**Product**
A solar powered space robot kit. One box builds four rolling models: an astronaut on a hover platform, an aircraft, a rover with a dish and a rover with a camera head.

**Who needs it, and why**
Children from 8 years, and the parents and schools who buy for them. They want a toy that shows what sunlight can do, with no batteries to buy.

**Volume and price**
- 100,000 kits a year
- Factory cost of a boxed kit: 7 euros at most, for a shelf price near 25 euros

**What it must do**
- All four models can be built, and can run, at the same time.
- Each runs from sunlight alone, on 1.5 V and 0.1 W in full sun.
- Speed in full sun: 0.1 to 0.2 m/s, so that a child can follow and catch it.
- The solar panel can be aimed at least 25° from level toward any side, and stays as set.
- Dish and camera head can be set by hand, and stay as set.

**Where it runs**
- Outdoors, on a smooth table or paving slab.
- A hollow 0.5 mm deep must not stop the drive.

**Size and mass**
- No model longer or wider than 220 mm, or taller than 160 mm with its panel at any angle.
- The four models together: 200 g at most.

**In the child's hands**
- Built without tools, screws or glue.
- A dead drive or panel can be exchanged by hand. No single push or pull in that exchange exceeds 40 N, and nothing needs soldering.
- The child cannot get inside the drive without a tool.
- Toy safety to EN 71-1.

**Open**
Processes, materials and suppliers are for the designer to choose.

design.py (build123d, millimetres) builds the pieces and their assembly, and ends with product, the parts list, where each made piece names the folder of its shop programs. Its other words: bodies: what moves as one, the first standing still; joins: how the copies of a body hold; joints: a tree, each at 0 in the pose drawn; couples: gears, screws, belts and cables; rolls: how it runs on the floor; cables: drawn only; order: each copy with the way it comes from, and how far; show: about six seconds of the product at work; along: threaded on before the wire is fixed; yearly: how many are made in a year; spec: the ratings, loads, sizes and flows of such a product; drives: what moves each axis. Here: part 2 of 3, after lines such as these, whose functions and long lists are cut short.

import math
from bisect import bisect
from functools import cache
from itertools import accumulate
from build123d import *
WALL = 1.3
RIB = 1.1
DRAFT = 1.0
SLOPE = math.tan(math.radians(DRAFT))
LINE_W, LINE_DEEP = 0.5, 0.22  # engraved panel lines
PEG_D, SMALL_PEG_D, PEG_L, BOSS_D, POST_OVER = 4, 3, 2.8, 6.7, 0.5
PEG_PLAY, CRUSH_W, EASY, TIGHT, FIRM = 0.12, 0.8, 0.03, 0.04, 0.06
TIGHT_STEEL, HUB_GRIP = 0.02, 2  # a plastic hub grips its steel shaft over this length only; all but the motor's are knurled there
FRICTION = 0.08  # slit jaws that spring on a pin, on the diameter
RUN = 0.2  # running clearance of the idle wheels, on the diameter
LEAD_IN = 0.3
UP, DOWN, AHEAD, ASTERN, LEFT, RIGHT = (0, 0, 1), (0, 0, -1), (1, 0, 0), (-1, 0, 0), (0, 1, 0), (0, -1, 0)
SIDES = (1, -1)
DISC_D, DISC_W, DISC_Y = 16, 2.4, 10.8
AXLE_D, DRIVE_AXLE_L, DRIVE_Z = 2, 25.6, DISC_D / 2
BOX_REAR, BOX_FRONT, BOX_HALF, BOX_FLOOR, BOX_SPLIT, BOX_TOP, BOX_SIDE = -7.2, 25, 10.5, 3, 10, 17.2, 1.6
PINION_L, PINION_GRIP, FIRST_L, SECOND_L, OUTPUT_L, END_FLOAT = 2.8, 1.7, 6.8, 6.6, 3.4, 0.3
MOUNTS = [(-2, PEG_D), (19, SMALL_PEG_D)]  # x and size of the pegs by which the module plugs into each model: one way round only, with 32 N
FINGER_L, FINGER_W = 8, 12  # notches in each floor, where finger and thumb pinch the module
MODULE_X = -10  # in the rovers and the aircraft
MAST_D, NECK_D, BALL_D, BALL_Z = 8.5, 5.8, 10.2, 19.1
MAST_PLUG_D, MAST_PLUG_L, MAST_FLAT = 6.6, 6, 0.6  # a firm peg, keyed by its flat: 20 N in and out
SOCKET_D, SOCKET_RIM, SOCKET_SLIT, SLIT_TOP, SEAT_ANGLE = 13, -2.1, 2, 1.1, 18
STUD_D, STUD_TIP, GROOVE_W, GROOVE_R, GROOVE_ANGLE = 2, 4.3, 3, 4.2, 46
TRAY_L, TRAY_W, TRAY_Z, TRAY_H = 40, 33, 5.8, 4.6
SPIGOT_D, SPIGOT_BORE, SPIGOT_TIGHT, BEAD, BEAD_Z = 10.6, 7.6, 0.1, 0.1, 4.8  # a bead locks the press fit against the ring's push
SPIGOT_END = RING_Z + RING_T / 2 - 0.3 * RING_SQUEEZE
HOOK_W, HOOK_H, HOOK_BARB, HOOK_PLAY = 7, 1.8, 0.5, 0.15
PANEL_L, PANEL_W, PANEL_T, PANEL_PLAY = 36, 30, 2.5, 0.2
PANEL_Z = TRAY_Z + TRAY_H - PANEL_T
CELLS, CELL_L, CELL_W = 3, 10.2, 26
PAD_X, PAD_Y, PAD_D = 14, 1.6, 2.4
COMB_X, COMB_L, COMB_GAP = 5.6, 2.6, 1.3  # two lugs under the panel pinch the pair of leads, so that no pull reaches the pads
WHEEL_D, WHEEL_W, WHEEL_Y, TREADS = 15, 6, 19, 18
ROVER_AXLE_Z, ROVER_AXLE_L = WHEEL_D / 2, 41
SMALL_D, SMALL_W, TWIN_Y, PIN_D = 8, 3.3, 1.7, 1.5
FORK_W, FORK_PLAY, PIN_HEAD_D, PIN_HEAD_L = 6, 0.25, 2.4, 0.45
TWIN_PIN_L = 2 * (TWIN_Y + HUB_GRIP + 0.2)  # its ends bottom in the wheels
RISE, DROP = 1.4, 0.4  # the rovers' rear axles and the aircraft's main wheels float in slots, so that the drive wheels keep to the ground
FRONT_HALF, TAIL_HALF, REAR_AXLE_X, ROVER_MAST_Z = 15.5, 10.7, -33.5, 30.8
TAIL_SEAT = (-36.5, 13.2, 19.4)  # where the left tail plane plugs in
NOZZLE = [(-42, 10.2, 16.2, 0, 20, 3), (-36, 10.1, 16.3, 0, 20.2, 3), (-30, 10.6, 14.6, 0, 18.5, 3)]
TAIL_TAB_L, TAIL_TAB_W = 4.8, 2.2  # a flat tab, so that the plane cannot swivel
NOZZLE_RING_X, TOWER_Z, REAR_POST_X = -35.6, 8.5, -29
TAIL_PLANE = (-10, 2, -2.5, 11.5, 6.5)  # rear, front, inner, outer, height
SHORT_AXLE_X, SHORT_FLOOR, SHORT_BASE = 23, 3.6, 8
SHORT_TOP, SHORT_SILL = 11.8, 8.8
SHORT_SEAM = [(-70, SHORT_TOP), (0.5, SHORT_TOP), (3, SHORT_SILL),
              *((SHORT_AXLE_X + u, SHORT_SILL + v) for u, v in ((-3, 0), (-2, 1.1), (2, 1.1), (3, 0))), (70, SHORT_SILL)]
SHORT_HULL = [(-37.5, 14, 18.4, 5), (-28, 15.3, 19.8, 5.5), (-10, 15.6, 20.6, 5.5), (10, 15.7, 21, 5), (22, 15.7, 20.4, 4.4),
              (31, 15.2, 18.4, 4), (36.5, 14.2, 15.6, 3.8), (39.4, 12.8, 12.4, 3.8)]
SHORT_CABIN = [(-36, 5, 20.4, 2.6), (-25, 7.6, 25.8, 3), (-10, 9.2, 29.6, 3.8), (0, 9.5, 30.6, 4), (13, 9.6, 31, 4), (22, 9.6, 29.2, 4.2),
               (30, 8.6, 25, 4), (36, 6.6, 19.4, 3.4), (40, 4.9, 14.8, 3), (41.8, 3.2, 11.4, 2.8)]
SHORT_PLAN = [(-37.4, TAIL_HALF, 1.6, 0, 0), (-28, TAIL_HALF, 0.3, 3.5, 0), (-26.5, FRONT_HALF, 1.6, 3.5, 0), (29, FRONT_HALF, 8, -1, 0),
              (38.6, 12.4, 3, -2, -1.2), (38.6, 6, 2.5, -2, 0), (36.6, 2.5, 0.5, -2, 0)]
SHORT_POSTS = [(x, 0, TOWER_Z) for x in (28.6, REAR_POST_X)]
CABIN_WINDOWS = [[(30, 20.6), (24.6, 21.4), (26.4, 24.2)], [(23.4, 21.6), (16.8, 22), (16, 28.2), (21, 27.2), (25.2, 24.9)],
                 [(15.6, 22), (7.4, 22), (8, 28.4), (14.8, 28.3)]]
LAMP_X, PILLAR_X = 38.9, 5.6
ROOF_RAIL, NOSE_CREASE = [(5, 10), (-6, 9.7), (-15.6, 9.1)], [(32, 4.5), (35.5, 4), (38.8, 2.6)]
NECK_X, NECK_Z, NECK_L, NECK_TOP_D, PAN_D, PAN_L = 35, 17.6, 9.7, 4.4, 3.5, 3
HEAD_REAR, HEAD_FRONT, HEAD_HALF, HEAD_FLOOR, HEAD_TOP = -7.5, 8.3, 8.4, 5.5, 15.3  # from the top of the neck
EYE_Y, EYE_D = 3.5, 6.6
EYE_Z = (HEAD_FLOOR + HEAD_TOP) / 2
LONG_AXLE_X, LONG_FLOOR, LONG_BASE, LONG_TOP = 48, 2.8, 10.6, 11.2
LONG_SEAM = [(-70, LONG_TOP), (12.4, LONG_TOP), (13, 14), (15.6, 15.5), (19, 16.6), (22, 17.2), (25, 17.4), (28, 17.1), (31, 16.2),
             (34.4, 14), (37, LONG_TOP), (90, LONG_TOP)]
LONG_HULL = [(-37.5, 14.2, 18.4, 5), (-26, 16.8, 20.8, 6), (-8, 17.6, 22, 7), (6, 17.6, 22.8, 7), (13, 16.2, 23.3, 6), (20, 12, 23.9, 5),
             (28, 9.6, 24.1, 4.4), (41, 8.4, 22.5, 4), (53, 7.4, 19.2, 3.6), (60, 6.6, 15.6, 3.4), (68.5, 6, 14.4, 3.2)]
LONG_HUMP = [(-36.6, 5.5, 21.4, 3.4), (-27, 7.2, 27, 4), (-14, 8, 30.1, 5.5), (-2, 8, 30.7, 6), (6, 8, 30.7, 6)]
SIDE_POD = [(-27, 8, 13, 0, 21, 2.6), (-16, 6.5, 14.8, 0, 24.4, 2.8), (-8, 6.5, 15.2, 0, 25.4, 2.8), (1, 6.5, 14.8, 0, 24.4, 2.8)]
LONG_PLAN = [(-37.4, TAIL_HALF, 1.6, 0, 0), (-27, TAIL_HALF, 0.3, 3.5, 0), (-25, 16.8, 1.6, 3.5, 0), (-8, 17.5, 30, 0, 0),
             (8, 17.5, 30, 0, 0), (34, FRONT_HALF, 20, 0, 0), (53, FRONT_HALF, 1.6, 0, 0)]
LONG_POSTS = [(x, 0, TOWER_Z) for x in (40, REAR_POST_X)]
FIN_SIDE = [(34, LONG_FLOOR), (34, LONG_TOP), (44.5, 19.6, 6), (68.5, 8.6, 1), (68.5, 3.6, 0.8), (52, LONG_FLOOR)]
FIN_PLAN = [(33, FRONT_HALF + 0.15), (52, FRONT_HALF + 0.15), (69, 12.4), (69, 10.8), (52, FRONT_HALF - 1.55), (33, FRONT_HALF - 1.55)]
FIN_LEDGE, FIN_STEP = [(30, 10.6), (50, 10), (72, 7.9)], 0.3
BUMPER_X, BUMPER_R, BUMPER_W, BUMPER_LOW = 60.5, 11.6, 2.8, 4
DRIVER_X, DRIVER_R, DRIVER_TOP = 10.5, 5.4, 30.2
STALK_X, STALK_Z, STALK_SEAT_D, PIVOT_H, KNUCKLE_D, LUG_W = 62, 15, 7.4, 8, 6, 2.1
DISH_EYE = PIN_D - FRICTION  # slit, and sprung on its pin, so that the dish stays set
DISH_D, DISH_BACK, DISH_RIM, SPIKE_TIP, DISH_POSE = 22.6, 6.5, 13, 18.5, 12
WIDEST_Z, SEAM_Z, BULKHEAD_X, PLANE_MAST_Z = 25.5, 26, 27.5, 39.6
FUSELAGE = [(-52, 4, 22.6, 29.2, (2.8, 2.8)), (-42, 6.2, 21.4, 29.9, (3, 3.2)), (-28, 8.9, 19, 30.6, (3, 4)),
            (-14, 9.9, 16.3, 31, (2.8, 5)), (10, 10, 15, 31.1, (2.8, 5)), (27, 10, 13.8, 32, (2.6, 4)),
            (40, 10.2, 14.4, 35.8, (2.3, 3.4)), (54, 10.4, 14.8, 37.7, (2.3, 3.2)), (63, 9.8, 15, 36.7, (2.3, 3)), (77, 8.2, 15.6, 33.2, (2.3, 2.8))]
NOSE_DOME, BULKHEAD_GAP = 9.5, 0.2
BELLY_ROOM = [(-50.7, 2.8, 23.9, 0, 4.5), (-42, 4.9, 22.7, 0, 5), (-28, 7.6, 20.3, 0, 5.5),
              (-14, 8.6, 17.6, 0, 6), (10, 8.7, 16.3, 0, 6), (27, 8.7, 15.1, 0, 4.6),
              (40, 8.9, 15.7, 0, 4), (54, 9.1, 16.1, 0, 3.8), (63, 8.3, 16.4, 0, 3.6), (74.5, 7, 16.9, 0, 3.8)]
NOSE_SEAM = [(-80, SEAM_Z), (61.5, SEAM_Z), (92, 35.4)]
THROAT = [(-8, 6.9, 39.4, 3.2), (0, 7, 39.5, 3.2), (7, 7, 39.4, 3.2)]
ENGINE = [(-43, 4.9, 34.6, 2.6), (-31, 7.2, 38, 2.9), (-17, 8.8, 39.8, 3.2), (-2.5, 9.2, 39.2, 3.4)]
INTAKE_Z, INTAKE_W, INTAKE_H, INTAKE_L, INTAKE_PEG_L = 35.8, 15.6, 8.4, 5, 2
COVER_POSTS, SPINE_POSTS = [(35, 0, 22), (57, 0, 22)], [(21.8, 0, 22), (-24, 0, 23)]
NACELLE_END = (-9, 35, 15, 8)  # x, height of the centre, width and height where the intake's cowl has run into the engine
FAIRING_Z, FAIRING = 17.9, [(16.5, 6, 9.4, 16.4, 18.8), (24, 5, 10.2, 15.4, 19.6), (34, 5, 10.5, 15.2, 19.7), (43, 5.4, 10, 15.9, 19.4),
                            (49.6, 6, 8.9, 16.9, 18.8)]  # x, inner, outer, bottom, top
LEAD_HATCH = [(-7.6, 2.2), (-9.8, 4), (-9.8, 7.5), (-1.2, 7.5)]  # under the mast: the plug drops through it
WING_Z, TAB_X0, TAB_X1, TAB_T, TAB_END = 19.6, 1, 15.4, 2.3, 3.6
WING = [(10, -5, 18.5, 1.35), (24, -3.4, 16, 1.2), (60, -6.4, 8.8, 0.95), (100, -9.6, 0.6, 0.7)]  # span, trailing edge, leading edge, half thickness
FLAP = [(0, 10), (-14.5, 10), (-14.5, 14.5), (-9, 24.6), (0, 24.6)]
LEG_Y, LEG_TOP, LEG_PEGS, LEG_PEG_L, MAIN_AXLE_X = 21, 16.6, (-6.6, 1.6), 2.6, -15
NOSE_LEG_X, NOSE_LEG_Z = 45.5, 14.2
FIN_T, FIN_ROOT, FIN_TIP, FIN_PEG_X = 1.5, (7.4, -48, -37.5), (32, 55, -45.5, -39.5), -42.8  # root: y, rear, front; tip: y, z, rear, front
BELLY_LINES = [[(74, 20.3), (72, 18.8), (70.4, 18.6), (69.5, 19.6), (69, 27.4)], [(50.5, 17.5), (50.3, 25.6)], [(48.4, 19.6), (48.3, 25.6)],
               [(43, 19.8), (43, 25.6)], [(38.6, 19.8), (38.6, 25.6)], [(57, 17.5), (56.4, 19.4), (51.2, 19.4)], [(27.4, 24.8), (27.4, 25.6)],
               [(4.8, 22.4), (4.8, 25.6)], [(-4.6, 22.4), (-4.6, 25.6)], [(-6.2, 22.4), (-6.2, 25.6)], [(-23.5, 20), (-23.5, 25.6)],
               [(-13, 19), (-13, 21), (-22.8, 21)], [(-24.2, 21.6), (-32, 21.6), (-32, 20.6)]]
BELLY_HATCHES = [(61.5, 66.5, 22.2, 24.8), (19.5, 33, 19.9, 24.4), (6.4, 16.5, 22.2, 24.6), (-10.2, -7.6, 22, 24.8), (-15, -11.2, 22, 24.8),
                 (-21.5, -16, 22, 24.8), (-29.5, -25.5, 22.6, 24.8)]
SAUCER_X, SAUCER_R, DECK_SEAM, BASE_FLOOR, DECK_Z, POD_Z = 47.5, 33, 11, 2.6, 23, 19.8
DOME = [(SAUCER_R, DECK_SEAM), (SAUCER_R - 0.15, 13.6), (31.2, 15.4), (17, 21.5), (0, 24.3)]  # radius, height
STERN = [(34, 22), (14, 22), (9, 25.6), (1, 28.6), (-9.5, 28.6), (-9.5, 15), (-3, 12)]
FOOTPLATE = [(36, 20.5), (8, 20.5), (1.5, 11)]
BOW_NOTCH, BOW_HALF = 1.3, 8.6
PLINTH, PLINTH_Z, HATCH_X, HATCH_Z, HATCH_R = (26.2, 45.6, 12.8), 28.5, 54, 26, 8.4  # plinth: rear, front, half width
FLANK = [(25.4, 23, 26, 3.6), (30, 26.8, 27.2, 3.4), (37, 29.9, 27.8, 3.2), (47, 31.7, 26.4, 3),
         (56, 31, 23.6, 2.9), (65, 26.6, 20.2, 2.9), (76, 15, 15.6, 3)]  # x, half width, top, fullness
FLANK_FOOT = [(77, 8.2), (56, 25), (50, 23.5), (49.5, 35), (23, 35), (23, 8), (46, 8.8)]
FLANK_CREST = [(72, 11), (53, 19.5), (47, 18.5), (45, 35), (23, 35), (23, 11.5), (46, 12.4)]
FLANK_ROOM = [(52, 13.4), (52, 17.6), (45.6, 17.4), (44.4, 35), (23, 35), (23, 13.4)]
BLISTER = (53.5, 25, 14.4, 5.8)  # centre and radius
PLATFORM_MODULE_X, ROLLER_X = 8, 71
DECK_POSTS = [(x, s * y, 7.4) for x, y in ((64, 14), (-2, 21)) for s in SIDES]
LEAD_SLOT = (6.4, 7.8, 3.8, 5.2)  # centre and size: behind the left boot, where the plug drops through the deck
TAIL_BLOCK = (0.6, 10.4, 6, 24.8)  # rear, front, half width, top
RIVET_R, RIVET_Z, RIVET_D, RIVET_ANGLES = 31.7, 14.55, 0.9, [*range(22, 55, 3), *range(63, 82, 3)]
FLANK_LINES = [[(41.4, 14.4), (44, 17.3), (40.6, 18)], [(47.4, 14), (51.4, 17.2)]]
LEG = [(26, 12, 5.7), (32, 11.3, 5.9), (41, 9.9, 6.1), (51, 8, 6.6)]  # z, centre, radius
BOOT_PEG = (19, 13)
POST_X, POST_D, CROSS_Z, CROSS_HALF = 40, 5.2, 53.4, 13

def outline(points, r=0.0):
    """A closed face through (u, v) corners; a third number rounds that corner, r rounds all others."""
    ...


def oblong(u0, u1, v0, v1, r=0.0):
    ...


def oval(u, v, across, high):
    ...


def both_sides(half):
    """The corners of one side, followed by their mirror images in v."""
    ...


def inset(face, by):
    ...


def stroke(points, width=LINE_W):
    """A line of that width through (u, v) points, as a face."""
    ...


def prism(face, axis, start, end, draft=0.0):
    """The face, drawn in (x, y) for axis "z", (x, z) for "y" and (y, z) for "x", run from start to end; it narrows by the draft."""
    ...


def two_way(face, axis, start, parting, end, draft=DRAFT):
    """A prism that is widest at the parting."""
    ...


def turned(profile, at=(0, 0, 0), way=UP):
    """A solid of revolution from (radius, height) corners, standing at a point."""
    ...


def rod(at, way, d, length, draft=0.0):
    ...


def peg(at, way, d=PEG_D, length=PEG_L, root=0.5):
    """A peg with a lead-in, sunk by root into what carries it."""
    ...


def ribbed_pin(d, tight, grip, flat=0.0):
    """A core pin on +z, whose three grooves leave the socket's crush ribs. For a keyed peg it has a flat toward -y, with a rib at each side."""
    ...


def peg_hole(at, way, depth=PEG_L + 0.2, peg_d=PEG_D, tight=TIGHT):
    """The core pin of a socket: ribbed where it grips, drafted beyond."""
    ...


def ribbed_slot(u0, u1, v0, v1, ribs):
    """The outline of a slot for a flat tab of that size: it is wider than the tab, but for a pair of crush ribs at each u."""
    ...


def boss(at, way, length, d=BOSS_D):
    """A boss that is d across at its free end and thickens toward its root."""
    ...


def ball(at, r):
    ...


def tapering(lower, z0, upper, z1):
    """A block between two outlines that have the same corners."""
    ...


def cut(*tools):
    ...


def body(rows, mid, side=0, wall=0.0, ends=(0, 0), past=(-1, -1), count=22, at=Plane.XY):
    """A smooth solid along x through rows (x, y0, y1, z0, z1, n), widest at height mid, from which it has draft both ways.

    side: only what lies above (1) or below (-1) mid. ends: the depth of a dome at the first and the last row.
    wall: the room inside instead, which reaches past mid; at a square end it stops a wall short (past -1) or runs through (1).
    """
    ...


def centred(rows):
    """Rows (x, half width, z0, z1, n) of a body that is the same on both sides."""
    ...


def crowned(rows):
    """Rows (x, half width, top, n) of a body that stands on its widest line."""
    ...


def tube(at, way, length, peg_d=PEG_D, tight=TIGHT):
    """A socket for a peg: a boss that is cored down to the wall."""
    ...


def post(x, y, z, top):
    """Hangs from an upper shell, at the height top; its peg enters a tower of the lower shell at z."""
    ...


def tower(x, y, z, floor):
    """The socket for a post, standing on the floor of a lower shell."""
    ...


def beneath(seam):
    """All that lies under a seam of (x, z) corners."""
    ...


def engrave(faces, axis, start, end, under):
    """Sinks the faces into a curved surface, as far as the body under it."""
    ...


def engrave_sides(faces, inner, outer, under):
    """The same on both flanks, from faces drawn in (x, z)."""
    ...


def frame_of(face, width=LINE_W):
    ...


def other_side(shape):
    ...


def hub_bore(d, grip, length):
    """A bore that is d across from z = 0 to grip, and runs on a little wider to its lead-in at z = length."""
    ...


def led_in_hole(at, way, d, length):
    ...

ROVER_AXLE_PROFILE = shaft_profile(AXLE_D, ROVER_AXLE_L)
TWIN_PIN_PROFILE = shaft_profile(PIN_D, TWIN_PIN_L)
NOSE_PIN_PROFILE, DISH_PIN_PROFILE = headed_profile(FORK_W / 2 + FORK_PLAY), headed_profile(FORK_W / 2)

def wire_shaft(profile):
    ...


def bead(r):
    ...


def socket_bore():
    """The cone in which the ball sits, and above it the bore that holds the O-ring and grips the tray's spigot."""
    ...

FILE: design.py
def stud_window(s):
    """The way through the seat for the steel that forms the underside of a stud."""
    return prism(oblong(-STUD_D / 2, STUD_D / 2, s * (STUD_TIP - 0.5), s * (SPIGOT_D - SPIGOT_TIGHT) / 2), "z", 0, SOCKET_RIM, -DRAFT)


def make_socket():
    with BuildPart() as socket:
        add(rod((0, 0, TRAY_Z), DOWN, SOCKET_D, TRAY_Z - SOCKET_RIM, DRAFT))
        fillet(socket.edges().group_by(Axis.Z)[0], 0.5)
        cut(socket_bore(), *map(stud_window, SIDES))
        add([rod((0, s * STUD_TIP, 0), (0, s, 0), STUD_D, (SOCKET_D - RIB) / 2 - STUD_TIP) for s in SIDES])
        cut(prism(oblong(-SOCKET_D, SOCKET_D, -SOCKET_SLIT / 2, SOCKET_SLIT / 2), "z", SOCKET_RIM, SLIT_TOP, DRAFT))
    return socket.part


def hook_window(s):
    """The way through the tray's floor for the steel that forms the underside of a hook."""
    plan = oblong(s * (PANEL_L / 2 - HOOK_BARB - 0.7), s * (PANEL_L / 2 + PANEL_PLAY + 0.15), -HOOK_W / 2 - 0.2, HOOK_W / 2 + 0.2)
    return prism(plan, "z", TRAY_Z, TRAY_Z + TRAY_H + HOOK_PLAY, DRAFT)


def make_tray():
    top, floor, edge = TRAY_Z + TRAY_H, TRAY_Z + RIB, PANEL_L / 2 + PANEL_PLAY
    pocket = oblong(-edge, edge, -PANEL_W / 2 - PANEL_PLAY, PANEL_W / 2 + PANEL_PLAY, 0.8)
    with BuildPart() as tray:
        add(prism(oblong(-TRAY_L / 2, TRAY_L / 2, -TRAY_W / 2, TRAY_W / 2, 1), "z", TRAY_Z, top, DRAFT))
        cut(prism(pocket, "z", PANEL_Z, top, -DRAFT), prism(oblong(-edge, edge, 1 - PANEL_W / 2, PANEL_W / 2 - 1), "z", floor, PANEL_Z))
        add(rod((0, 0, TRAY_Z), DOWN, SOCKET_D + 2.6, 1))  # collar round the socket
        cut(rod((0, 0, TRAY_Z), DOWN, SOCKET_D + 0.3, 1))
        add(turned([(0, floor), (SPIGOT_D / 2, floor), *bead(SPIGOT_D / 2)[::-1], (SPIGOT_D / 2, SPIGOT_END + 0.15),
                    (SPIGOT_D / 2 - 0.15, SPIGOT_END), (0, SPIGOT_END)]))
        cut(rod((0, 0, floor), DOWN, SPIGOT_BORE + 0.15, floor, DRAFT))
        cut(turned([(0, floor), (SPIGOT_BORE / 2 + 0.6, floor), (SPIGOT_BORE / 2 - 0.2, floor - 0.8), (0, floor - 0.8)]))
        for s in SIDES:
            add(prism(oblong(COMB_X, COMB_X + COMB_L, s * COMB_GAP / 2, s * (COMB_GAP / 2 + WALL), 0.4), "z", floor, PANEL_Z))
            barb = PANEL_L / 2 - HOOK_BARB
            hook = [(TRAY_L / 2 - 0.3, top), (TRAY_L / 2 - 0.3, top + HOOK_H, 0.6), (barb + 1, top + HOOK_H), (barb, top + 0.7), (barb, top)]
            add(prism(outline([(s * x, *rest) for x, *rest in hook]), "y", -HOOK_W / 2, HOOK_W / 2))
            cut(hook_window(s))
    return tray.part


def cell_grid(width):
    return [Pos((k - (CELLS - 1) / 2) * (CELL_L + 0.6), 0) * oblong(-width / 2, width / 2, -CELL_W / 2, CELL_W / 2) for k in range(CELLS)]


def make_panel():
    with BuildPart() as panel:
        extrude(oblong(-PANEL_L / 2, PANEL_L / 2, -PANEL_W / 2, PANEL_W / 2, 1), PANEL_T)
        cut(*(prism(cell, "z", PANEL_T, PANEL_T - 0.3) for cell in cell_grid(CELL_L)))
        cut(*(rod((PAD_X, s * PAD_Y, 0), UP, PAD_D, 0.1) for s in SIDES))
    return panel.part


def make_panel_cells():
    with BuildPart() as cells:
        add([prism(cell, "z", PANEL_T, PANEL_T - 0.3) for cell in cell_grid(CELL_L)])
    return cells.part


def make_panel_pads():
    with BuildPart() as pads:
        add([rod((PAD_X, s * PAD_Y, 0), UP, PAD_D, 0.1) for s in SIDES])
    return pads.part


# ---------------------------------------------------------------- running gear


def make_rover_axle():
    return wire_shaft(ROVER_AXLE_PROFILE)


def treaded_wheel(hub):
    """A rover wheel whose hub reaches that far inward, to the chassis."""
    r, seat = WHEEL_D / 2, ROVER_AXLE_L / 2 - WHEEL_Y
    with BuildPart() as wheel:
        with BuildSketch(Plane.XZ):
            add(outline([(2, -hub), (2 + SLOPE * (hub + 1), 1.1), (r - 2.2, 1.1), (r - 2, 0),
                         (r - 0.1, 0, 0.6), (r, WHEEL_W / 2 - 0.3), (r - 0.1, WHEEL_W - 0.6, 0.8),
                         (5.4, WHEEL_W - 0.6), (5.1, WHEEL_W), (4.3, WHEEL_W), (4, seat + 1),
                         (0, seat + 1), (0, -hub)]))
        revolve(axis=Axis.Z)
        cut(Plane((0, 0, seat), z_dir=DOWN) * hub_bore(AXLE_D - TIGHT_STEEL, HUB_GRIP, seat + hub))
        with BuildSketch():
            with PolarLocations(r, TREADS, 180 / TREADS):
                add(outline([(0.2, -0.7), (0.2, 0.7), (-0.5, 0.4), (-0.5, -0.4)]))
        extrude(amount=WHEEL_W, mode=Mode.SUBTRACT)
    return wheel.part


def make_front_wheel():
    return treaded_wheel(WHEEL_Y - FRONT_HALF - END_FLOAT)


def make_rear_wheel():
    return treaded_wheel(WHEEL_Y - TAIL_HALF - END_FLOAT)


def plain_wheel(bore):
    with BuildPart() as wheel:
        Cylinder(SMALL_D / 2, SMALL_W)
        fillet(wheel.edges().filter_by(GeomType.CIRCLE), 0.7)
        cut(bore)
    return wheel.part


def make_small_wheel():
    return plain_wheel(led_in_hole((0, 0, -SMALL_W / 2), UP, PIN_D - TIGHT_STEEL, TWIN_PIN_L / 2 - TWIN_Y))


def make_nose_wheel():
    return plain_wheel(Pos(0, 0, -SMALL_W / 2) * hub_bore(PIN_D - TIGHT_STEEL, HUB_GRIP, SMALL_W))


def make_nose_pin():
    return wire_shaft(NOSE_PIN_PROFILE)


def make_dish_pin():
    return wire_shaft(DISH_PIN_PROFILE)


def make_twin_pin():
    return wire_shaft(TWIN_PIN_PROFILE)


# ---------------------------------------------------------------- rovers


def module_opening(x, by=0.0, sideways=False):
    """Room for the drive module and its two wheels, in plan, with two finger notches: at its ends, or sideways at its flanks."""
    box, wheel, reach, front = BOX_HALF + 0.4 + by, DISC_Y + DISC_W + 0.6 + by, DISC_D / 2 + 0.4 + by, BOX_FRONT + 0.4 + by
    if sideways:
        out, end = BOX_HALF + FINGER_L + 0.8 + by, reach + FINGER_W
        half = [(-reach, wheel), (reach - 2 * by, wheel), (reach - 2 * by, out, 3), (end, out, 3), (end, box), (front, box)]
    else:
        notch, rear, ahead = FINGER_W / 2 + by, BOX_REAR - FINGER_L - by, BOX_FRONT + FINGER_L + 1 + by
        half = [(rear, notch, 3), (-reach, notch), (-reach, wheel), (reach, wheel), (reach, box), (front, box), (front, notch), (ahead, notch, 3)]
    return Pos(x, 0) * outline(both_sides(half), 0.5)


def plan_of(rows, down, by=0.0):
    """A chassis outline, at the axles' height (down 0) or at the floor (down 1), moved in by a wall."""
    corners = both_sides([(x + down * dx, y + down * dy, r) for x, y, r, dx, dy in rows])
    spots = [Vector(x, y) for x, y, _ in corners]
    moved = []
    for before, spot, after, (*_, r) in zip(spots[-1:] + spots, spots, spots[1:] + spots[:1], corners):
        a, b = (spot - before).normalized(), (after - spot).normalized()
        inward = (a + b).cross(Vector(UP)) / (1 + a.dot(b))
        moved.append((*tuple(spot + inward * by)[:2], max(r + math.copysign(by, a.cross(b).Z), 0.3)))
    return outline(moved)


def float_slot(x, z, d, floats, half):
    """A hole along y for a shaft at z; if the shaft floats, an upright slot."""
    if not floats:
        return rod((x, -half, z), LEFT, d, 2 * half)
    ends = [rod((x, -half, end), LEFT, d, 2 * half) for end in (z - DROP, z + RISE)]
    return prism(oblong(x - d / 2, x + d / 2, z - DROP, z + RISE), "y", -half, half).fuse(*ends)


def axle_saddle(x, half):
    """Slots in both side walls, open downward, whose round tops bear on the front axle and stand clear of the rear one."""
    r, z = (AXLE_D + RUN) / 2, ROVER_AXLE_Z + RISE * (x == REAR_AXLE_X)
    slot = outline([(x - r - 0.1, 0), (x - r, z), (x + r, z), (x + r + 0.1, 0)])
    return [prism(slot, "y", s * (half - 2.4), s * (half + 1)).fuse(rod((x, s * (half - 2.4), z), (0, s, 0), 2 * r, 3.4)) for s in SIDES]


def chassis_tub(rows, floor, top, front_axle, posts):
    """An open tub, widest at the axles' height. Each axle passes under saddles in the walls and over cradles on the floor."""
    lean = SLOPE * (top - ROVER_AXLE_Z)
    with BuildPart() as tub:
        add(tapering(plan_of(rows, 0), ROVER_AXLE_Z, plan_of(rows, 0, lean), top))
        add(tapering(plan_of(rows, 1, 0.1), floor, plan_of(rows, 0), ROVER_AXLE_Z))
        cut(tapering(plan_of(rows, 0, WALL), ROVER_AXLE_Z, plan_of(rows, 0, WALL - lean), top))
        cut(tapering(plan_of(rows, 0.7, WALL + 0.1), floor + WALL, plan_of(rows, 0, WALL), ROVER_AXLE_Z))
        cut(prism(module_opening(MODULE_X), "z", floor, floor + WALL))
        for x, width in ((front_axle, FRONT_HALF), (REAR_AXLE_X, TAIL_HALF)):
            for s in SIDES:
                cradle = prism(oblong(x - 2.9 if x < 0 else x - 2.2, x + 2.2, s * (width - 5), s * (width - 3.8)),
                               "z", floor + WALL, ROVER_AXLE_Z, DRAFT)
                add(cradle.cut(float_slot(x, ROVER_AXLE_Z, AXLE_D + RUN, x == REAR_AXLE_X, width)))
            cut(*axle_saddle(x, width))
        add([tower(*at, floor + 0.8) for at in posts])
    return tub.part


def mast_hole(z, turn=0):
    """The keyed socket for the mast, open below: the lead and its plug drop through it."""
    return Pos(0, 0, z) * Rot(0, 0, turn) * Rot(0, 180, 0) * ribbed_pin(MAST_PLUG_D, FIRM, MAST_PLUG_L + 0.1, MAST_FLAT)


def tail_tab(x, y, grow=0.0):
    return oblong(x - TAIL_TAB_L / 2 - grow, x + TAIL_TAB_L / 2 + grow, y - TAIL_TAB_W / 2 - grow, y + TAIL_TAB_W / 2 + grow, 0.4 + grow)


def rover_shell(skins, rooms, seam, posts, base, web):
    """What both bodies have: nozzles with seats for the tail planes, sockets for module and mast, and posts for the chassis."""
    x, y, z = TAIL_SEAT
    nozzle, under_nozzle = (body(NOZZLE, base, 1, wall, ends=(2.5, 0), count=14) for wall in (0, LINE_DEEP))
    hollows = [prism(oblong(x - 3.4, x + 3, s * (y - 1.5), s * (y + 1.5), 1), "z", base, z - PEG_L - 0.2, DRAFT) for s in SIDES]
    inside = [tube((MODULE_X + px, 0, BOX_TOP), UP, 16, d, EASY) for px, d in MOUNTS] + [post(*at, ROVER_MAST_Z + 2) for at in posts]
    inside += [rod((0, 0, ROVER_MAST_Z - MAST_PLUG_L), UP, MAST_D + 0.3, 8, -DRAFT), web]
    inside += [prism(oblong(x - 3, x + 2.4, s * (y - 2.3), s * (y + 5), 0.5), "z", z - PEG_L - 0.2, z + 3, -DRAFT) for s in SIDES]
    with BuildPart() as shell:
        add([*skins, nozzle, other_side(nozzle)])
        add(rod((0, 0, ROVER_MAST_Z), DOWN, MAST_D + 0.7, 1.5, -DRAFT))
        cut(rod((0, 0, ROVER_MAST_Z), UP, MAST_D + 0.4, 2))
        cut(rooms[0].fuse(*rooms[1:]).cut(*inside), *hollows)
        cut(beneath(seam), mast_hole(ROVER_MAST_Z))
        add([post(*at, 18) for at in posts])
        cut(*(prism(oblong(x - 4, x + 4, s * (y - 2.2), s * (y + 4)), "z", z, z + 3) for s in SIDES))
        slot = ribbed_slot(x - TAIL_TAB_L / 2, x + TAIL_TAB_L / 2, y - TAIL_TAB_W / 2, y + TAIL_TAB_W / 2, (x - 1.2, x + 1.2))
        cut(*(prism(Pos(0, shift) * slot, "z", z, z - PEG_L - 0.3) for shift in (0, -2 * y)))
        engrave_sides([stroke([(NOZZLE_RING_X, base), (NOZZLE_RING_X, z - 1.4)])], y + 1.6, y + 5, [under_nozzle])
    return shell.part


def make_short_chassis():
    with BuildPart() as chassis:
        add(chassis_tub(SHORT_PLAN, SHORT_FLOOR, SHORT_TOP, SHORT_AXLE_X, SHORT_POSTS))
        add(beneath(SHORT_SEAM), mode=Mode.INTERSECT)
    return chassis.part


def make_short_body():
    hull = lambda wall: body(crowned(SHORT_HULL), SHORT_BASE, 1, wall)
    cabin = lambda wall: body(crowned(SHORT_CABIN), SHORT_BASE, 1, wall)
    valleys = lambda d: [rod((44, s * 4.4, 9.8), (-15, s * 3.6, 11), d, 26) for s in SIDES]  # between the nose and the wings
    lamp = body([(y, -1.6, 1.6, 0, 11.9, 2.6) for y in (6.9, 9.4, 11.9)], SHORT_BASE, 1, ends=(1.2, 1.2),
                count=12, at=Plane((LAMP_X, 0, 0), x_dir=LEFT, z_dir=UP))
    seat = (NECK_X, 0, NECK_Z)
    # round the neck's socket
    backing = prism(oblong(SHORT_POSTS[0][0] + 0.6, NECK_X + 8, -BOSS_D / 2, BOSS_D / 2, 2), "z", NECK_Z - PEG_L - RIB, ROVER_MAST_Z, -DRAFT)
    skins = [hull(0).cut(*valleys(4)), cabin(0), lamp, other_side(lamp)]
    rooms = [hull(WALL).cut(*valleys(4 + 2 * WALL)), cabin(WALL)]
    with BuildPart() as shell:
        add(rover_shell(skins, rooms, SHORT_SEAM, SHORT_POSTS, SHORT_BASE, backing))
        cut(rod(seat, UP, NECK_TOP_D, 8, -DRAFT), peg_hole(seat, DOWN, PEG_L, tight=FIRM))
        glass, skin = cabin(LINE_DEEP), hull(LINE_DEEP)
        engrave_sides([outline(w, 0.4) for w in CABIN_WINDOWS], 5.5, 11, [glass])
        engrave_sides([stroke([(4.5, 9.5), (4.5, 22)])], 11, 17, [skin])  # doors
        engrave([oblong(PILLAR_X, PILLAR_X + LINE_W, -10, 10)], "z", 21.6, 32, [glass])
        lines = [stroke([(x, s * y) for x, y in line], width) for line, width in ((ROOF_RAIL, 0.9), (NOSE_CREASE, LINE_W)) for s in SIDES]
        engrave(lines, "z", 12, 28, [glass, skin])
        engrave([oblong(37.9, 39.3, -1.2, 1.2), oblong(40.6, 41.2, -2.2, 2.2), outline(both_sides([(22.5, 5), (31.5, 3.6)]), 1)],
                "z", 10.6, 32, [glass])  # badge, grille and windscreen
    return shell.part


def make_long_chassis():
    with BuildPart() as chassis:
        add(chassis_tub(LONG_PLAN, LONG_FLOOR, LONG_TOP, LONG_AXLE_X, LONG_POSTS))
        for s in SIDES:  # fins beside the nose
            plate = two_way(outline([(x, s * y) for x, y in FIN_PLAN]), "z", LONG_FLOOR, ROVER_AXLE_Z, 20)
            ledge = plate.cut(Pos(0, -s * FIN_STEP, 0) * plate, beneath(FIN_LEDGE))
            add(plate.cut(ledge) & prism(outline(FIN_SIDE), "y", -20, 20))
        ring = turned([(BUMPER_R - BUMPER_W, ROVER_AXLE_Z), (BUMPER_R - 0.8, ROVER_AXLE_Z + 0.8), (BUMPER_R, ROVER_AXLE_Z),
                       (BUMPER_R - 0.3, BUMPER_LOW, 0.6), (BUMPER_R - BUMPER_W + 0.3, BUMPER_LOW, 0.6)], (BUMPER_X, 0, 0))
        add(ring & prism(oblong(LONG_PLAN[-1][0] - 0.7, 90, -20, 20), "z", 0, 20))
        add([two_way(oblong(59, 66.5, s * 9.9, s * 12.2), "z", BUMPER_LOW + 0.4, ROVER_AXLE_Z, ROVER_AXLE_Z + 0.3) for s in SIDES])
        cut(*axle_saddle(LONG_AXLE_X, FRONT_HALF))
    return chassis.part


def make_long_body():
    hull = lambda wall: body(crowned(LONG_HULL), LONG_BASE, 1, wall, ends=(0, 4), count=28)
    hump = lambda wall: body(crowned(LONG_HUMP), LONG_BASE + 5, 1, wall, count=14)
    pod = lambda wall: body(SIDE_POD, LONG_BASE + 8, 1, wall, ends=(3, 4), count=16)
    helmet = lambda wall: turned([(0, 20), (DRIVER_R + 0.2 - wall, 20), (DRIVER_R - wall, DRIVER_TOP - wall, DRIVER_R - wall - 0.4),
                                  (0, DRIVER_TOP - wall)], (DRIVER_X, 0, 0))
    skins, rooms = ([hull(wall), hump(wall), pod(wall), other_side(pod(wall)), helmet(wall)] for wall in (0, WALL))
    seat, socket_x = (STALK_X, 0, STALK_Z), MODULE_X + MOUNTS[1][0]
    # ties the module's front socket to the driver's back
    web = prism(oblong(5.2, socket_x + 1.4, -5, 5), "z", 21.2, DRIVER_TOP, -DRAFT).cut(rod((socket_x, 0, 20), UP, SMALL_PEG_D + 0.6, 12))
    with BuildPart() as shell:
        add(rover_shell(skins, rooms, LONG_SEAM, LONG_POSTS, LONG_BASE, web))
        add(rod(seat, DOWN, STALK_SEAT_D, PEG_L + 0.2))
        cut(rod(seat, UP, STALK_SEAT_D, 8, -DRAFT), peg_hole(seat, DOWN, PEG_L + 0.3, tight=FIRM))
        engrave([oblong(-4.4, 4.4, 24.8, 27.2, 0.8)], "x", DRIVER_X + 1.5, DRIVER_X + 7, [helmet(LINE_DEEP)])  # the driver's visor
        engrave([outline([(22, -1.3), (54, -0.6), (54, 0.6), (22, 1.3)])], "z", 15, 26, [hull(LINE_DEEP)])
        engrave([oblong(1.5, 8, s * 9.5, s * 13.5, 1) for s in SIDES], "z", 20, 25, [hull(0.3)])  # air scoops
    return shell.part


def make_tail_plane_left():
    rear, front, inner, outer, high = TAIL_PLANE
    with BuildPart() as tail:
        add(two_way(oblong(-3.6, 3.4, 0, 1.1, 0.3), "y", -1.7, 0, 1.7))
        for x in (2.2, -2.2):  # struts
            add(two_way(outline([(x + 1.1, 0.8), (x - 1.1, 0.8), (x - 4.9, high), (x - 2.7, high)]), "y", -0.8, 0, 0.8))
        blade = two_way(oblong(rear, front, high - 0.75, high + 0.75, 0.5), "y", inner, 0, outer)
        add(blade & prism(outline([(rear - 1, inner - 1), (front + 1, inner - 1), (front + 1, 1), (front - 3, outer + 1), (rear - 1, outer + 1)]),
                          "z", 0, 2 * high))
        add(prism(tail_tab(0, 0), "z", 0.5, LEAD_IN - PEG_L).fuse(prism(tail_tab(0, 0), "z", LEAD_IN - PEG_L, -PEG_L, 30)))
    return tail.part


def make_tail_plane_right():
    return other_side(make_tail_plane_left())


def make_neck():
    with BuildPart() as neck:
        add(turned([(0, 0), (PEG_D / 2, 0), (NECK_TOP_D / 2, NECK_L), (0, NECK_L)]))
        add([peg((0, 0, 0), DOWN, root=0), peg((0, 0, NECK_L), UP, PAN_D, PAN_L)])
    return neck.part


def head_outline(by=0.0):
    return oblong(by - HEAD_HALF, HEAD_HALF - by, HEAD_FLOOR + by, HEAD_TOP - by, 1.9 - by)


def pan_bore():
    """The socket for the neck, with the slit that lets it spring."""
    slit = prism(oblong(-0.6, 0.6, -5, 5), "z", -0.1, 3.4, DRAFT)
    r, deep = (PAN_D - FRICTION) / 2, HEAD_FLOOR - 0.4
    return turned([(0, -0.1), (r + 0.25, -0.1), (r, 0.15), (r, PAN_L), (r - SLOPE * (deep - PAN_L), deep), (0, deep)]).fuse(slit)


def make_camera_head():
    with BuildPart() as head:
        add(two_way(head_outline(), "x", HEAD_REAR, 0, HEAD_FRONT + 2.8))
        fillet(head.edges().group_by(Axis.X)[0], 0.8)
        cut(prism(outline([(HEAD_FRONT, 0), (HEAD_FRONT, HEAD_TOP - 3.6), (HEAD_FRONT + 2.8, HEAD_TOP - 2),
                           (HEAD_FRONT + 4, HEAD_TOP - 2), (HEAD_FRONT + 4, 0)]), "y", -10, 10))  # leaves the hood
        cut(prism(head_outline(WALL), "x", HEAD_FRONT + 2.8, HEAD_REAR + WALL, 0.6))
        # web with the face's socket
        add(prism(oblong(-BOSS_D / 2, BOSS_D / 2, HEAD_FLOOR + 0.8, HEAD_TOP - 0.8), "x", HEAD_FRONT - WALL, HEAD_REAR + 0.8, -0.6))
        cut(peg_hole((HEAD_FRONT - WALL, 0, EYE_Z), ASTERN, HEAD_FRONT - HEAD_REAR - 2 * WALL, tight=FIRM))
        add(turned([(0, 0), (3.6, 0), (4.3, 1), (4.4, HEAD_FLOOR + 0.5), (0, HEAD_FLOOR + 0.5)]))
        gusset = outline([(-2, 1.2), (-5.4, 1.8), (HEAD_REAR + 1, HEAD_FLOOR + 0.5), (-2, HEAD_FLOOR + 0.5)])
        add([prism(gusset, "y", -5, 5) & prism(oblong(s * 2, s * 3.2, 0, HEAD_TOP), "x", -2, HEAD_REAR, DRAFT) for s in SIDES])
        cut(pan_bore())
    return head.part


def make_camera_face():
    back = HEAD_FRONT - WALL
    with BuildPart() as face:
        add(prism(head_outline(WALL + 0.15), "x", back, HEAD_FRONT))
        for s in SIDES:
            add(turned([(0, 0), (EYE_D / 2, 0), (EYE_D / 2 - 0.1, 1.5, 0.3), (2.4, 1.5), (2.3, 0.6), (1.2, 1.4, 2), (0, 1.4)],
                       (HEAD_FRONT, s * EYE_Y, EYE_Z), AHEAD))
        add(peg((back, 0, EYE_Z), ASTERN))
    return face.part


def pivot_hole(at, d):
    return rod((at[0], -4, at[2]), LEFT, d, 8)


def stalk_hole():
    return led_in_hole((0, -FORK_W / 2, PIVOT_H), LEFT, PIN_D - TIGHT_STEEL / 2, FORK_W + 1)


def make_stalk():
    half = FORK_W / 2
    with BuildPart() as stalk:
        add(prism(oblong(-2.2, 2.2, -half + 0.2, half - 0.2, 1.9), "z", 0, PIVOT_H - 1))
        add(rod((0, -half, PIVOT_H), LEFT, KNUCKLE_D, 2 * half))
        cut(prism(oblong(-4, 4, PIVOT_H - KNUCKLE_D / 2, PIVOT_H + 4), "y", -LUG_W / 2 - 0.15, LUG_W / 2 + 0.15))
        cut(stalk_hole())
        add(peg((0, 0, 0), DOWN))
    return stalk.part


def make_dish():
    r, lug = DISH_D / 2, KNUCKLE_D / 2 - 0.4
    with BuildPart() as dish:
        with BuildSketch(Plane.XZ):
            with BuildLine():
                back = TangentArc((0, DISH_BACK), (r, DISH_RIM - 0.6), tangent=(1, 0))
                Polyline(back @ 1, (r, DISH_RIM), (r - 0.9, DISH_RIM))
                TangentArc((0, DISH_BACK + WALL), (r - 0.9, DISH_RIM), tangent=(1, 0))
                Line((0, DISH_BACK), (0, DISH_BACK + WALL))
            make_face()
        revolve(axis=Axis.Z)
        add(turned([(0, DISH_BACK + 0.5), (1.6, DISH_BACK + 0.5), (1.3, SPIKE_TIP - 3, 4), (0.7, SPIKE_TIP, 0.6), (0, SPIKE_TIP)]))
        side = outline([(-lug, -lug, lug - 0.1), (lug, -lug, lug - 0.1), (lug + 0.3, DISH_BACK + 0.8), (-lug - 0.3, DISH_BACK + 0.8)])
        add(prism(side, "y", -2, 2) & prism(oblong(-5, 5, -LUG_W / 2 - 0.07, LUG_W / 2 + 0.07), "z", DISH_BACK + 1, -lug - 1, 0.6))
        cut(pivot_hole((0, 0, 0), DISH_EYE), prism(oblong(-0.5, 0.5, -2, 2), "z", 0, -lug - 0.1, -DRAFT))
    return dish.part

# ---------------------------------------------------------------- aircraft


@cache
def fuselage(side=0, wall=0.0):
    return body(centred(FUSELAGE), WIDEST_Z, side, wall, ends=(2, NOSE_DOME), count=48)


def wing_tab():
    """The root tab of the left wing."""
    return prism(oblong(TAB_X0, TAB_X1, WING_Z - TAB_T / 2, WING_Z + TAB_T / 2, 0.3), "y", WING[0][0], TAB_END, 0.6)


def wing_slot(s, out=12):
    """It tapers as the tab does, and grips it by two pairs of crush ribs."""
    wires = []
    for y in (TAB_END - 0.1, out):
        grow = (y - WING[0][0]) * math.tan(math.radians(0.6))
        slot = ribbed_slot(TAB_X0 - grow, TAB_X1 + grow, WING_Z - TAB_T / 2 - grow, WING_Z + TAB_T / 2 + grow, (TAB_X0 + 1.5, TAB_X1 - 1.5))
        wires.append((Plane.XZ.offset(-s * y) * slot).outer_wire())
    return Solid.make_loft(wires, ruled=True)


def lead_hatch(by=0.0):
    hatch = outline(both_sides(LEAD_HATCH), 0.6)
    return inset(hatch, -by) if by else hatch


def make_belly():
    rear, front = MODULE_X + BOX_REAR - 1.5, MODULE_X + BOX_FRONT + 0.4
    recess = lambda by: prism(outline([(rear - by - 0.3, 5), (rear - by, BOX_TOP + by), (front + by, BOX_TOP + by), (front + by + 0.3, 5)]),
                              "y", -15, 15)
    room = body(centred(BELLY_ROOM), 32, -1, ends=(0, 6.5), count=28)
    inside = [recess(WALL), *(prism(oblong(TAB_X0 - RIB, TAB_X1 + RIB, s * (TAB_END - RIB), s * 12),
                                    "z", BOX_TOP, WING_Z + TAB_T / 2 + RIB, DRAFT) for s in SIDES)]
    inside += [rod((MODULE_X + x, 0, BOX_TOP), UP, BOSS_D + 0.1, PEG_L + 0.2, DRAFT) for x, _ in MOUNTS]
    inside += [tower(*at, 12) for at in COVER_POSTS + SPINE_POSTS]
    fairing = body([(*row, 2.3) for row in FAIRING], FAIRING_Z, ends=(4, 4), count=16)
    with BuildPart() as belly:
        add([fuselage(), fairing, other_side(fairing)])
        add(beneath(NOSE_SEAM), mode=Mode.INTERSECT)
        cut(recess(0), room.cut(*inside))
        add(rod((NOSE_LEG_X, 0, NOSE_LEG_Z), UP, BOSS_D, PEG_L + 0.2))
        cut(peg_hole((NOSE_LEG_X, 0, NOSE_LEG_Z), UP, PEG_L + 0.3, tight=FIRM))
        cut(*(peg_hole((MODULE_X + x, 0, BOX_TOP), UP, PEG_L + 0.3, d, EASY) for x, d in MOUNTS),
            prism(lead_hatch(), "z", BOX_TOP, BOX_TOP + 3), *map(wing_slot, SIDES))
        add([boss((FIN_PEG_X, 0, SEAM_Z), DOWN, 3.8, PEG_D + POST_OVER), peg((FIN_PEG_X, 0, SEAM_Z), UP, length=FIN_T)])
        lines = [*map(stroke, BELLY_LINES), *(frame_of(oblong(*h)) for h in BELLY_HATCHES)]
        engrave_sides(lines, 4, 12, [fuselage(0, LINE_DEEP)])
    return belly.part


def canopy_zone(x0, x1):
    return prism(oblong(x0, x1, -30, 30), "z", SEAM_Z - 1, 50, DRAFT)


def make_nose_cover():
    room = (fuselage(1, WALL) & canopy_zone(BULKHEAD_X + WALL, 90)).cut(*(post(*at, 42) for at in COVER_POSTS))
    with BuildPart() as cover:
        add(fuselage(1) & canopy_zone(BULKHEAD_X, 90))
        cut(room)
        cut(beneath(NOSE_SEAM))
        add([post(*at, SEAM_Z + 3) for at in COVER_POSTS])
    return cover.part


def intake_hole():
    return peg_hole((THROAT[-1][0], 0, INTAKE_Z), ASTERN, INTAKE_PEG_L + 0.2, tight=FIRM)


def fin_notch():
    rear, front = FIN_ROOT[1] - 0.15, FIN_ROOT[2] + 0.15
    return [(rear - 0.1, SEAM_Z), (rear, SEAM_Z + FIN_T + 0.05), (front, SEAM_Z + FIN_T + 0.05), (front + 0.1, SEAM_Z)]


SPINE_SEAM = [(-80, SEAM_Z), *fin_notch(), (80, SEAM_Z)]


def make_spine():
    throat = lambda wall: body(crowned(THROAT), WIDEST_Z - 0.4, 1, wall, count=6)
    engine = lambda wall: body(crowned(ENGINE), WIDEST_Z - 0.2, 1, wall, ends=(5, 0), count=22)
    inside = [post(*at, 42) for at in SPINE_POSTS]
    inside += [rod((0, 0, PLANE_MAST_Z - MAST_PLUG_L), UP, MAST_D + 0.3, 8, -DRAFT),
               prism(oblong(3.8, 9, -BOSS_D / 2, BOSS_D / 2), "z", INTAKE_Z - BOSS_D / 2, 42, -DRAFT)]
    rings = ((THROAT[-1][0], INTAKE_Z, INTAKE_W, INTAKE_H), NACELLE_END)
    nacelle = Solid.make_loft([(Plane.YZ.offset(x) * oval(0, *ring)).outer_wire() for x, *ring in rings], ruled=True)
    with BuildPart() as spine:
        add([fuselage(1) & canopy_zone(-80, BULKHEAD_X - BULKHEAD_GAP), throat(0), engine(0)])
        add(nacelle)
        add(rod((0, 0, PLANE_MAST_Z), DOWN, MAST_D + 0.4, 1.8, -DRAFT))
        cut(rod((0, 0, PLANE_MAST_Z), UP, MAST_D + 0.6, 2))
        for room in (fuselage(1, WALL) & canopy_zone(-80, BULKHEAD_X - BULKHEAD_GAP - WALL), throat(WALL), engine(WALL)):
            cut(room.cut(*inside))
        cut(beneath(SPINE_SEAM), mast_hole(PLANE_MAST_Z), intake_hole())
        add([post(*at, SEAM_Z + 3) for at in SPINE_POSTS])
        under = [fuselage(1, LINE_DEEP), engine(LINE_DEEP)]
        engrave([oblong(x, x + LINE_W, -12, 12) for x in (-23.7, 12)], "z", SEAM_Z + 0.4, 42, under)
        engrave([oblong(-20.5, -20.5 + LINE_W, -12, 12)], "z", 34, 42, under)
        engrave([stroke([(26, 6.4), (19, 6.4), (16.5, 3.5), (16.5, -3.5), (19, -6.4), (26, -6.4)])], "z", 28, 34, under)
        engrave_sides([stroke([(-5, z), (-13, z), (-15, z - 0.8), (-22, z - 0.8)]) for z in (30.8, 32.3, 33.8)], 5, 12, under[1:])  # louvres
    return spine.part


def make_intake():
    x = THROAT[-1][0]
    with BuildPart() as intake:
        with BuildSketch(Plane.YZ.offset(x)):
            add(oval(0, INTAKE_Z, INTAKE_W, INTAKE_H))
        with BuildSketch(Plane.YZ.offset(x + INTAKE_L)):
            add(oval(0, INTAKE_Z, INTAKE_W - 0.6, INTAKE_H - 0.4))
        loft()
        cut(*(prism(oblong(s * 2.1, s * 5.5, INTAKE_Z - 1.9, INTAKE_Z + 1.9, 1), "x", x, x + INTAKE_L - 1.4, DRAFT) for s in SIDES))
        add(peg((x, 0, INTAKE_Z), ASTERN, length=INTAKE_PEG_L))
    return intake.part


def make_wing_left():
    spanwise = Plane((0, 0, WING_Z), x_dir=LEFT, z_dir=UP)
    with BuildPart() as wing:
        add(body([(y, -front, -rear, -t, t, 3.6) for y, rear, front, t in WING], 0, count=10, at=spanwise))
        add(prism(outline(FLAP), "z", WING_Z - 0.6, WING_Z + 0.8))
        add(wing_tab())
        add([rod((x, LEG_Y, LEG_TOP), UP, BOSS_D, WING_Z - LEG_TOP - 0.2) for x in LEG_PEGS])
        cut(*(peg_hole((x, LEG_Y, LEG_TOP), UP, LEG_PEG_L + 0.1) for x in LEG_PEGS))
    return wing.part


def make_wing_right():
    return other_side(make_wing_left())


def fin_underside():
    """(y, z) corners of the V-tail's lower face, from tip to tip."""
    half = [(FIN_ROOT[0], SEAM_Z), (FIN_TIP[0], FIN_TIP[1] - 1)]
    return [(-y, z) for y, z in half[::-1]] + half


def make_v_tail():
    (y0, rear0, front0), (y1, z1, rear1, front1) = FIN_ROOT, FIN_TIP
    rise = (z1 - 1 - SEAM_Z) / (y1 - y0)
    blade = lambda t0, t1: outline([(-y1, z1 - 1 + t0), (-y0, SEAM_Z + t0), (y0, SEAM_Z + t0), (y1, z1 - 1 + t0),
                                    (y1, z1 - 1 + t1), (y0, SEAM_Z + t1), (-y0, SEAM_Z + t1), (-y1, z1 - 1 + t1)])
    thick = FIN_T * math.hypot(1, rise)  # measured upright
    knee = y0 - (thick - FIN_T) / rise
    across = [*fin_underside(), (y1, z1 - 1 + thick - 1), (y1 - 0.8, z1 - 1 + thick - 1), (knee, SEAM_Z + FIN_T),
              (-knee, SEAM_Z + FIN_T), (0.8 - y1, z1 - 1 + thick - 1), (-y1, z1 - 1 + thick - 1)]
    plan = outline(both_sides([(rear0, y0), (rear1 - 0.5, y1 + 1), (front1 + 0.5, y1 + 1), (front0, y0)]))
    with BuildPart() as tail:
        add(prism(outline(across), "x", rear0, front0))
        add(prism(plan, "z", SEAM_Z, z1 + 3, DRAFT), mode=Mode.INTERSECT)
        cut(peg_hole((FIN_PEG_X, 0, SEAM_Z), UP, FIN_T + 0.1, tight=FIRM))
        lines = [stroke([(rear0 + f * (front0 - rear0), s * (y0 + 2)), (rear1 + f * (front1 - rear1), s * (y1 - 2))]) for s in SIDES
                 for f in (0.3, 0.6)]
        engrave(lines, "z", SEAM_Z, z1 + 2, [prism(blade(0.3, thick - 0.3), "x", rear0, front0)])
    return tail.part


def make_nose_leg():
    r, half, gap = SMALL_D / 2, FORK_W / 2, SMALL_W / 2 + FORK_PLAY
    crown = SMALL_D + 0.6
    with BuildPart() as leg:
        add(prism(oblong(-3, 3, r - 2.8, crown + 1.5, 0), "y", -half, half))
        fillet(leg.edges().filter_by(Axis.Y).group_by(Axis.Z)[0], 2.7)
        cut(prism(oblong(-4, 4, 0, crown), "y", -gap, gap))
        add([prism(oblong(-2.6, 2.6, -2.15, 2.15, 2), "z", crown + 1, NOSE_LEG_Z), peg((0, 0, NOSE_LEG_Z), UP)])
        cut(pivot_hole((0, 0, r), PIN_D + RUN))
    return leg.part


def make_main_leg():
    hub, half = (MAIN_AXLE_X, SMALL_D / 2), TWIN_Y - FORK_PLAY
    with BuildPart() as leg:
        add(float_slot(*hub, 4.6, True, half))
        add(prism(stroke([hub, (MAIN_AXLE_X + 1.4, 11), (LEG_PEGS[0], LEG_TOP - 1)], 2), "y", -1, 1))
        add(prism(stroke([(MAIN_AXLE_X + 0.6, hub[1] + 2.6), (LEG_PEGS[1], LEG_TOP - 1)], 1.5), "y", -0.8, 0.8))
        add(prism(oblong(LEG_PEGS[0] - 2.6, LEG_PEGS[1] + 2.6, LEG_TOP - 1.7, LEG_TOP, 0.4), "y", -2.2, 2.2))
        add([peg((x, 0, LEG_TOP), UP, length=LEG_PEG_L) for x in LEG_PEGS])
        cut(float_slot(*hub, PIN_D + RUN, True, 4))
    return leg.part


# ---------------------------------------------------------------- astronaut


def stern_plan(by=0.0):
    plan = outline(both_sides(STERN), 2.2)
    return inset(plan, by) if by else plan


def bow_notch(by=0.0):
    return outline(both_sides([(SAUCER_X + SAUCER_R - BOW_NOTCH - 1 - by, BOW_HALF - 0.6 + by), (SAUCER_X + SAUCER_R + 2, BOW_HALF + 1.4 + by)]))


def stern_flutes():
    return [oblong(x, x + 1.4, s * (STERN[-3][1] - 0.3), s * 31) for x in (-6.5, -3.2) for s in SIDES]


def base_form(wall):
    floor, top = BASE_FLOOR + wall, DECK_SEAM
    saucer = turned([(0, floor), (SAUCER_R - 0.9 - wall, floor, 1.8 - wall), (SAUCER_R - wall, top), (0, top)], (SAUCER_X, 0, 0))
    return saucer.fuse(prism(stern_plan(wall), "z", top, floor, 3)).cut(prism(bow_notch(wall), "z", top, floor - 0.1, -3))


def roller_opening(by=0.0):
    return oblong(ROLLER_X - SMALL_D / 2 - 0.5 - by, ROLLER_X + SMALL_D / 2 + 0.5 + by, -TWIN_Y - SMALL_W - 0.7 - by, TWIN_Y + SMALL_W + 0.7 + by)


def make_platform_base():
    half, r = TWIN_Y - 0.25, (PIN_D + RUN) / 2
    with BuildPart() as base:
        add(base_form(0))
        cut(base_form(WALL))
        cut(*(prism(plan, "z", BASE_FLOOR, BASE_FLOOR + WALL) for plan in (module_opening(PLATFORM_MODULE_X, sideways=True), roller_opening())))
        bridge = [(5.4, SMALL_D / 2 + r), (5.5, BASE_FLOOR), (2, BASE_FLOOR - 0.6)]  # between the roller's two wheels, notched for their pin
        notch = [(r, 6), (r, SMALL_D / 2 - r, r - 0.02)]
        across = lambda side, y: prism(outline([(ROLLER_X + s * u, *rest) for s in SIDES for u, *rest in side[::s]]), "y", -y, y)
        add(across(bridge, half))
        cut(across(notch, 2))
        add([tower(*at, BASE_FLOOR + 0.8) for at in DECK_POSTS])
    return base.part


def deck_form(wall):
    (r0, z0), (r1, z1), (r2, z2), (r3, z3), (_, z4) = DOME
    with BuildPart() as form:
        with BuildSketch(Plane.XZ.moved(Pos(SAUCER_X, 0, 0))):
            with BuildLine():
                Polyline((0, z4 - wall), (0, z0), (r0 - wall, z0), (r1 - wall, z1 - wall / 2), (r2 - wall / 2, z2 - wall))
                ThreePointArc((r2 - wall / 2, z2 - wall), (r3, z3 - wall), (0, z4 - wall))
            make_face()
        revolve(axis=Axis((SAUCER_X, 0, 0), UP))
        across = outline([(y - math.copysign(wall / 2, y), z - wall) for y,
                          z in ((-30, 5), (-30, 15.4), (-24.5, POD_Z), (24.5, POD_Z), (30, 15.4), (30, 5))])
        along = outline([(-12, 5), (-12 + wall / 2, 14.8 - wall), (-6 + wall / 2, POD_Z + 0.2 - wall), (40, POD_Z + 0.2 - wall), (40, 5)])
        add(prism(stern_plan(wall), "z", DECK_SEAM, POD_Z + 1, 2) & prism(across, "x", -15, 40) & prism(along, "y", -35, 35))
        foot = outline(both_sides(FOOTPLATE), 3)
        add(prism(inset(foot, wall) if wall else foot, "z", POD_Z - 2, DECK_Z - wall, 12))
        rear, front, half = PLINTH
        add(prism(oblong(rear + wall - 1.6, front - wall + 1.6, wall - half - 1.6, half - wall + 1.6), "z", POD_Z - wall, PLINTH_Z - wall, 16))
        hatch = [(HATCH_R + 1.2, POD_Z), (HATCH_R, HATCH_Z - 0.9, 2.4 - wall), (HATCH_R - 2.2, HATCH_Z - 0.5), (HATCH_R - 2.5, HATCH_Z)]
        add(turned([(0, POD_Z - wall), *((r - wall, z - wall, *corner) for r, z, *corner in hatch), (0, HATCH_Z - wall)], (HATCH_X, 0, 0)))
        flank = body(crowned(FLANK), DECK_SEAM + 2, 1, wall, count=14)
        flank &= prism(outline(FLANK_ROOM), "z", DECK_SEAM, PLINTH_Z, 2) if wall > 1 else tapering(outline(FLANK_FOOT),
            DECK_SEAM + 1, outline(FLANK_CREST), PLINTH_Z)
        add([flank, other_side(flank)])
        cut(prism(bow_notch(wall), "z", DECK_SEAM, DECK_Z, -3))
    return form.part


def lead_slot(by=0.0):
    x, y, along, across = LEAD_SLOT
    return oblong(x - along / 2 - by, x + along / 2 + by, y - across / 2 - by, y + across / 2 + by, 0.6 + by)


def make_platform_deck():
    r = (PIN_D + RUN) / 2
    inside = [post(*at, PLINTH_Z) for at in DECK_POSTS] + [tube((PLATFORM_MODULE_X + x, 0, BOX_TOP), UP, 14, d, EASY) for x, d in MOUNTS]
    inside += [rod((POST_X, 0, PLINTH_Z - 3), UP, BOSS_D, 4)] + [rod((BOOT_PEG[0], s * BOOT_PEG[1], DECK_Z - 3), UP, BOSS_D, 4) for s in SIDES]
    x, y, z, swell = BLISTER
    with BuildPart() as deck:
        add(deck_form(0))
        add([ball((x, s * y, z), swell) & rod((x, s * y, z + 0.3), UP, 3 * swell, swell) for s in SIDES])
        rear, front, half, top = TAIL_BLOCK
        add(tapering(oblong(rear, front, -half, half, 2.6), POD_Z - 1.2, oblong(rear + 1.4, front - 1.4, 1.4 - half, half - 1.4, 1.4), top))
        cut(deck_form(WALL).cut(*inside))
        add([post(*at, DECK_SEAM + 4) for at in DECK_POSTS])
        finger = prism(oblong(ROLLER_X - 1.5, ROLLER_X + 1.5, -1.2, 1.2), "z", SMALL_D / 2 + r, DECK_Z, -DRAFT)  # closes the roller's notch
        add(finger.split(Plane((ROLLER_X, 0, 18.3), z_dir=(0.42, 0, 1)), Keep.BOTTOM))
        cut(peg_hole((POST_X, 0, PLINTH_Z), DOWN, 3.1), *(peg_hole((BOOT_PEG[0], s * BOOT_PEG[1], DECK_Z), DOWN, 3.1, tight=FIRM) for s in SIDES))
        cut(prism(lead_slot(), "z", DECK_Z, DECK_Z - 2))
        cut(*(Pos(SAUCER_X, 0, 0) * Rot(0, 0, s * a) * rod((RIVET_R, 0, RIVET_Z), UP, RIVET_D, 1.2) for a in RIVET_ANGLES for s in SIDES))
        cut(*(prism(flute, "z", DECK_SEAM, POD_Z, -2) for flute in stern_flutes()))
        front = SAUCER_X + SAUCER_R - BOW_NOTCH - 1
        cut(*(prism(oblong(front - 0.5, front + 1, k * 2 - 0.5, k * 2 + 0.5), "z", 13.4, 16.4) for k in range(-3, 4)))  # grille
        lines = [stroke([(64.5, -8), (64.5, -3), (66.5, -2), (66.5, 2), (64.5, 3), (64.5, 8)])]
        lines += [stroke([(u, s * v) for u, v in line]) for line in FLANK_LINES for s in SIDES]
        lines += [frame_of(outline([(u, s * v) for u, v in panel])) for s in SIDES
                  for panel in ([(42, 21.5), (45.4, 28.8), (38, 26.6), (35, 20.5)], [(73.5, 14), (63, 25.4), (60, 23)])]
        engrave(lines, "z", 14, PLINTH_Z, [deck_form(LINE_DEEP)])
        cut(*(prism(frame_of(oblong(-5, 3, s * 16.6, s * 23.6, 1)), "z", POD_Z, POD_Z - LINE_DEEP) for s in SIDES))
        cut(turned([(3.8, 0), (3.8, -LINE_DEEP), (4.4, -LINE_DEEP), (4.4, 0)], (HATCH_X, 0, HATCH_Z)))
    return deck.part


UPRIGHT = Plane((0, 0, 0), x_dir=UP, z_dir=AHEAD)  # for bodies whose rows rise


def leg_at(z):
    a, b = next((a, b) for a, b in zip(LEG, LEG[1:]) if z <= b[0] + 1e-6)
    return [u + (v - u) * (z - a[0]) / (b[0] - a[0]) for u, v in zip(a[1:], b[1:])]
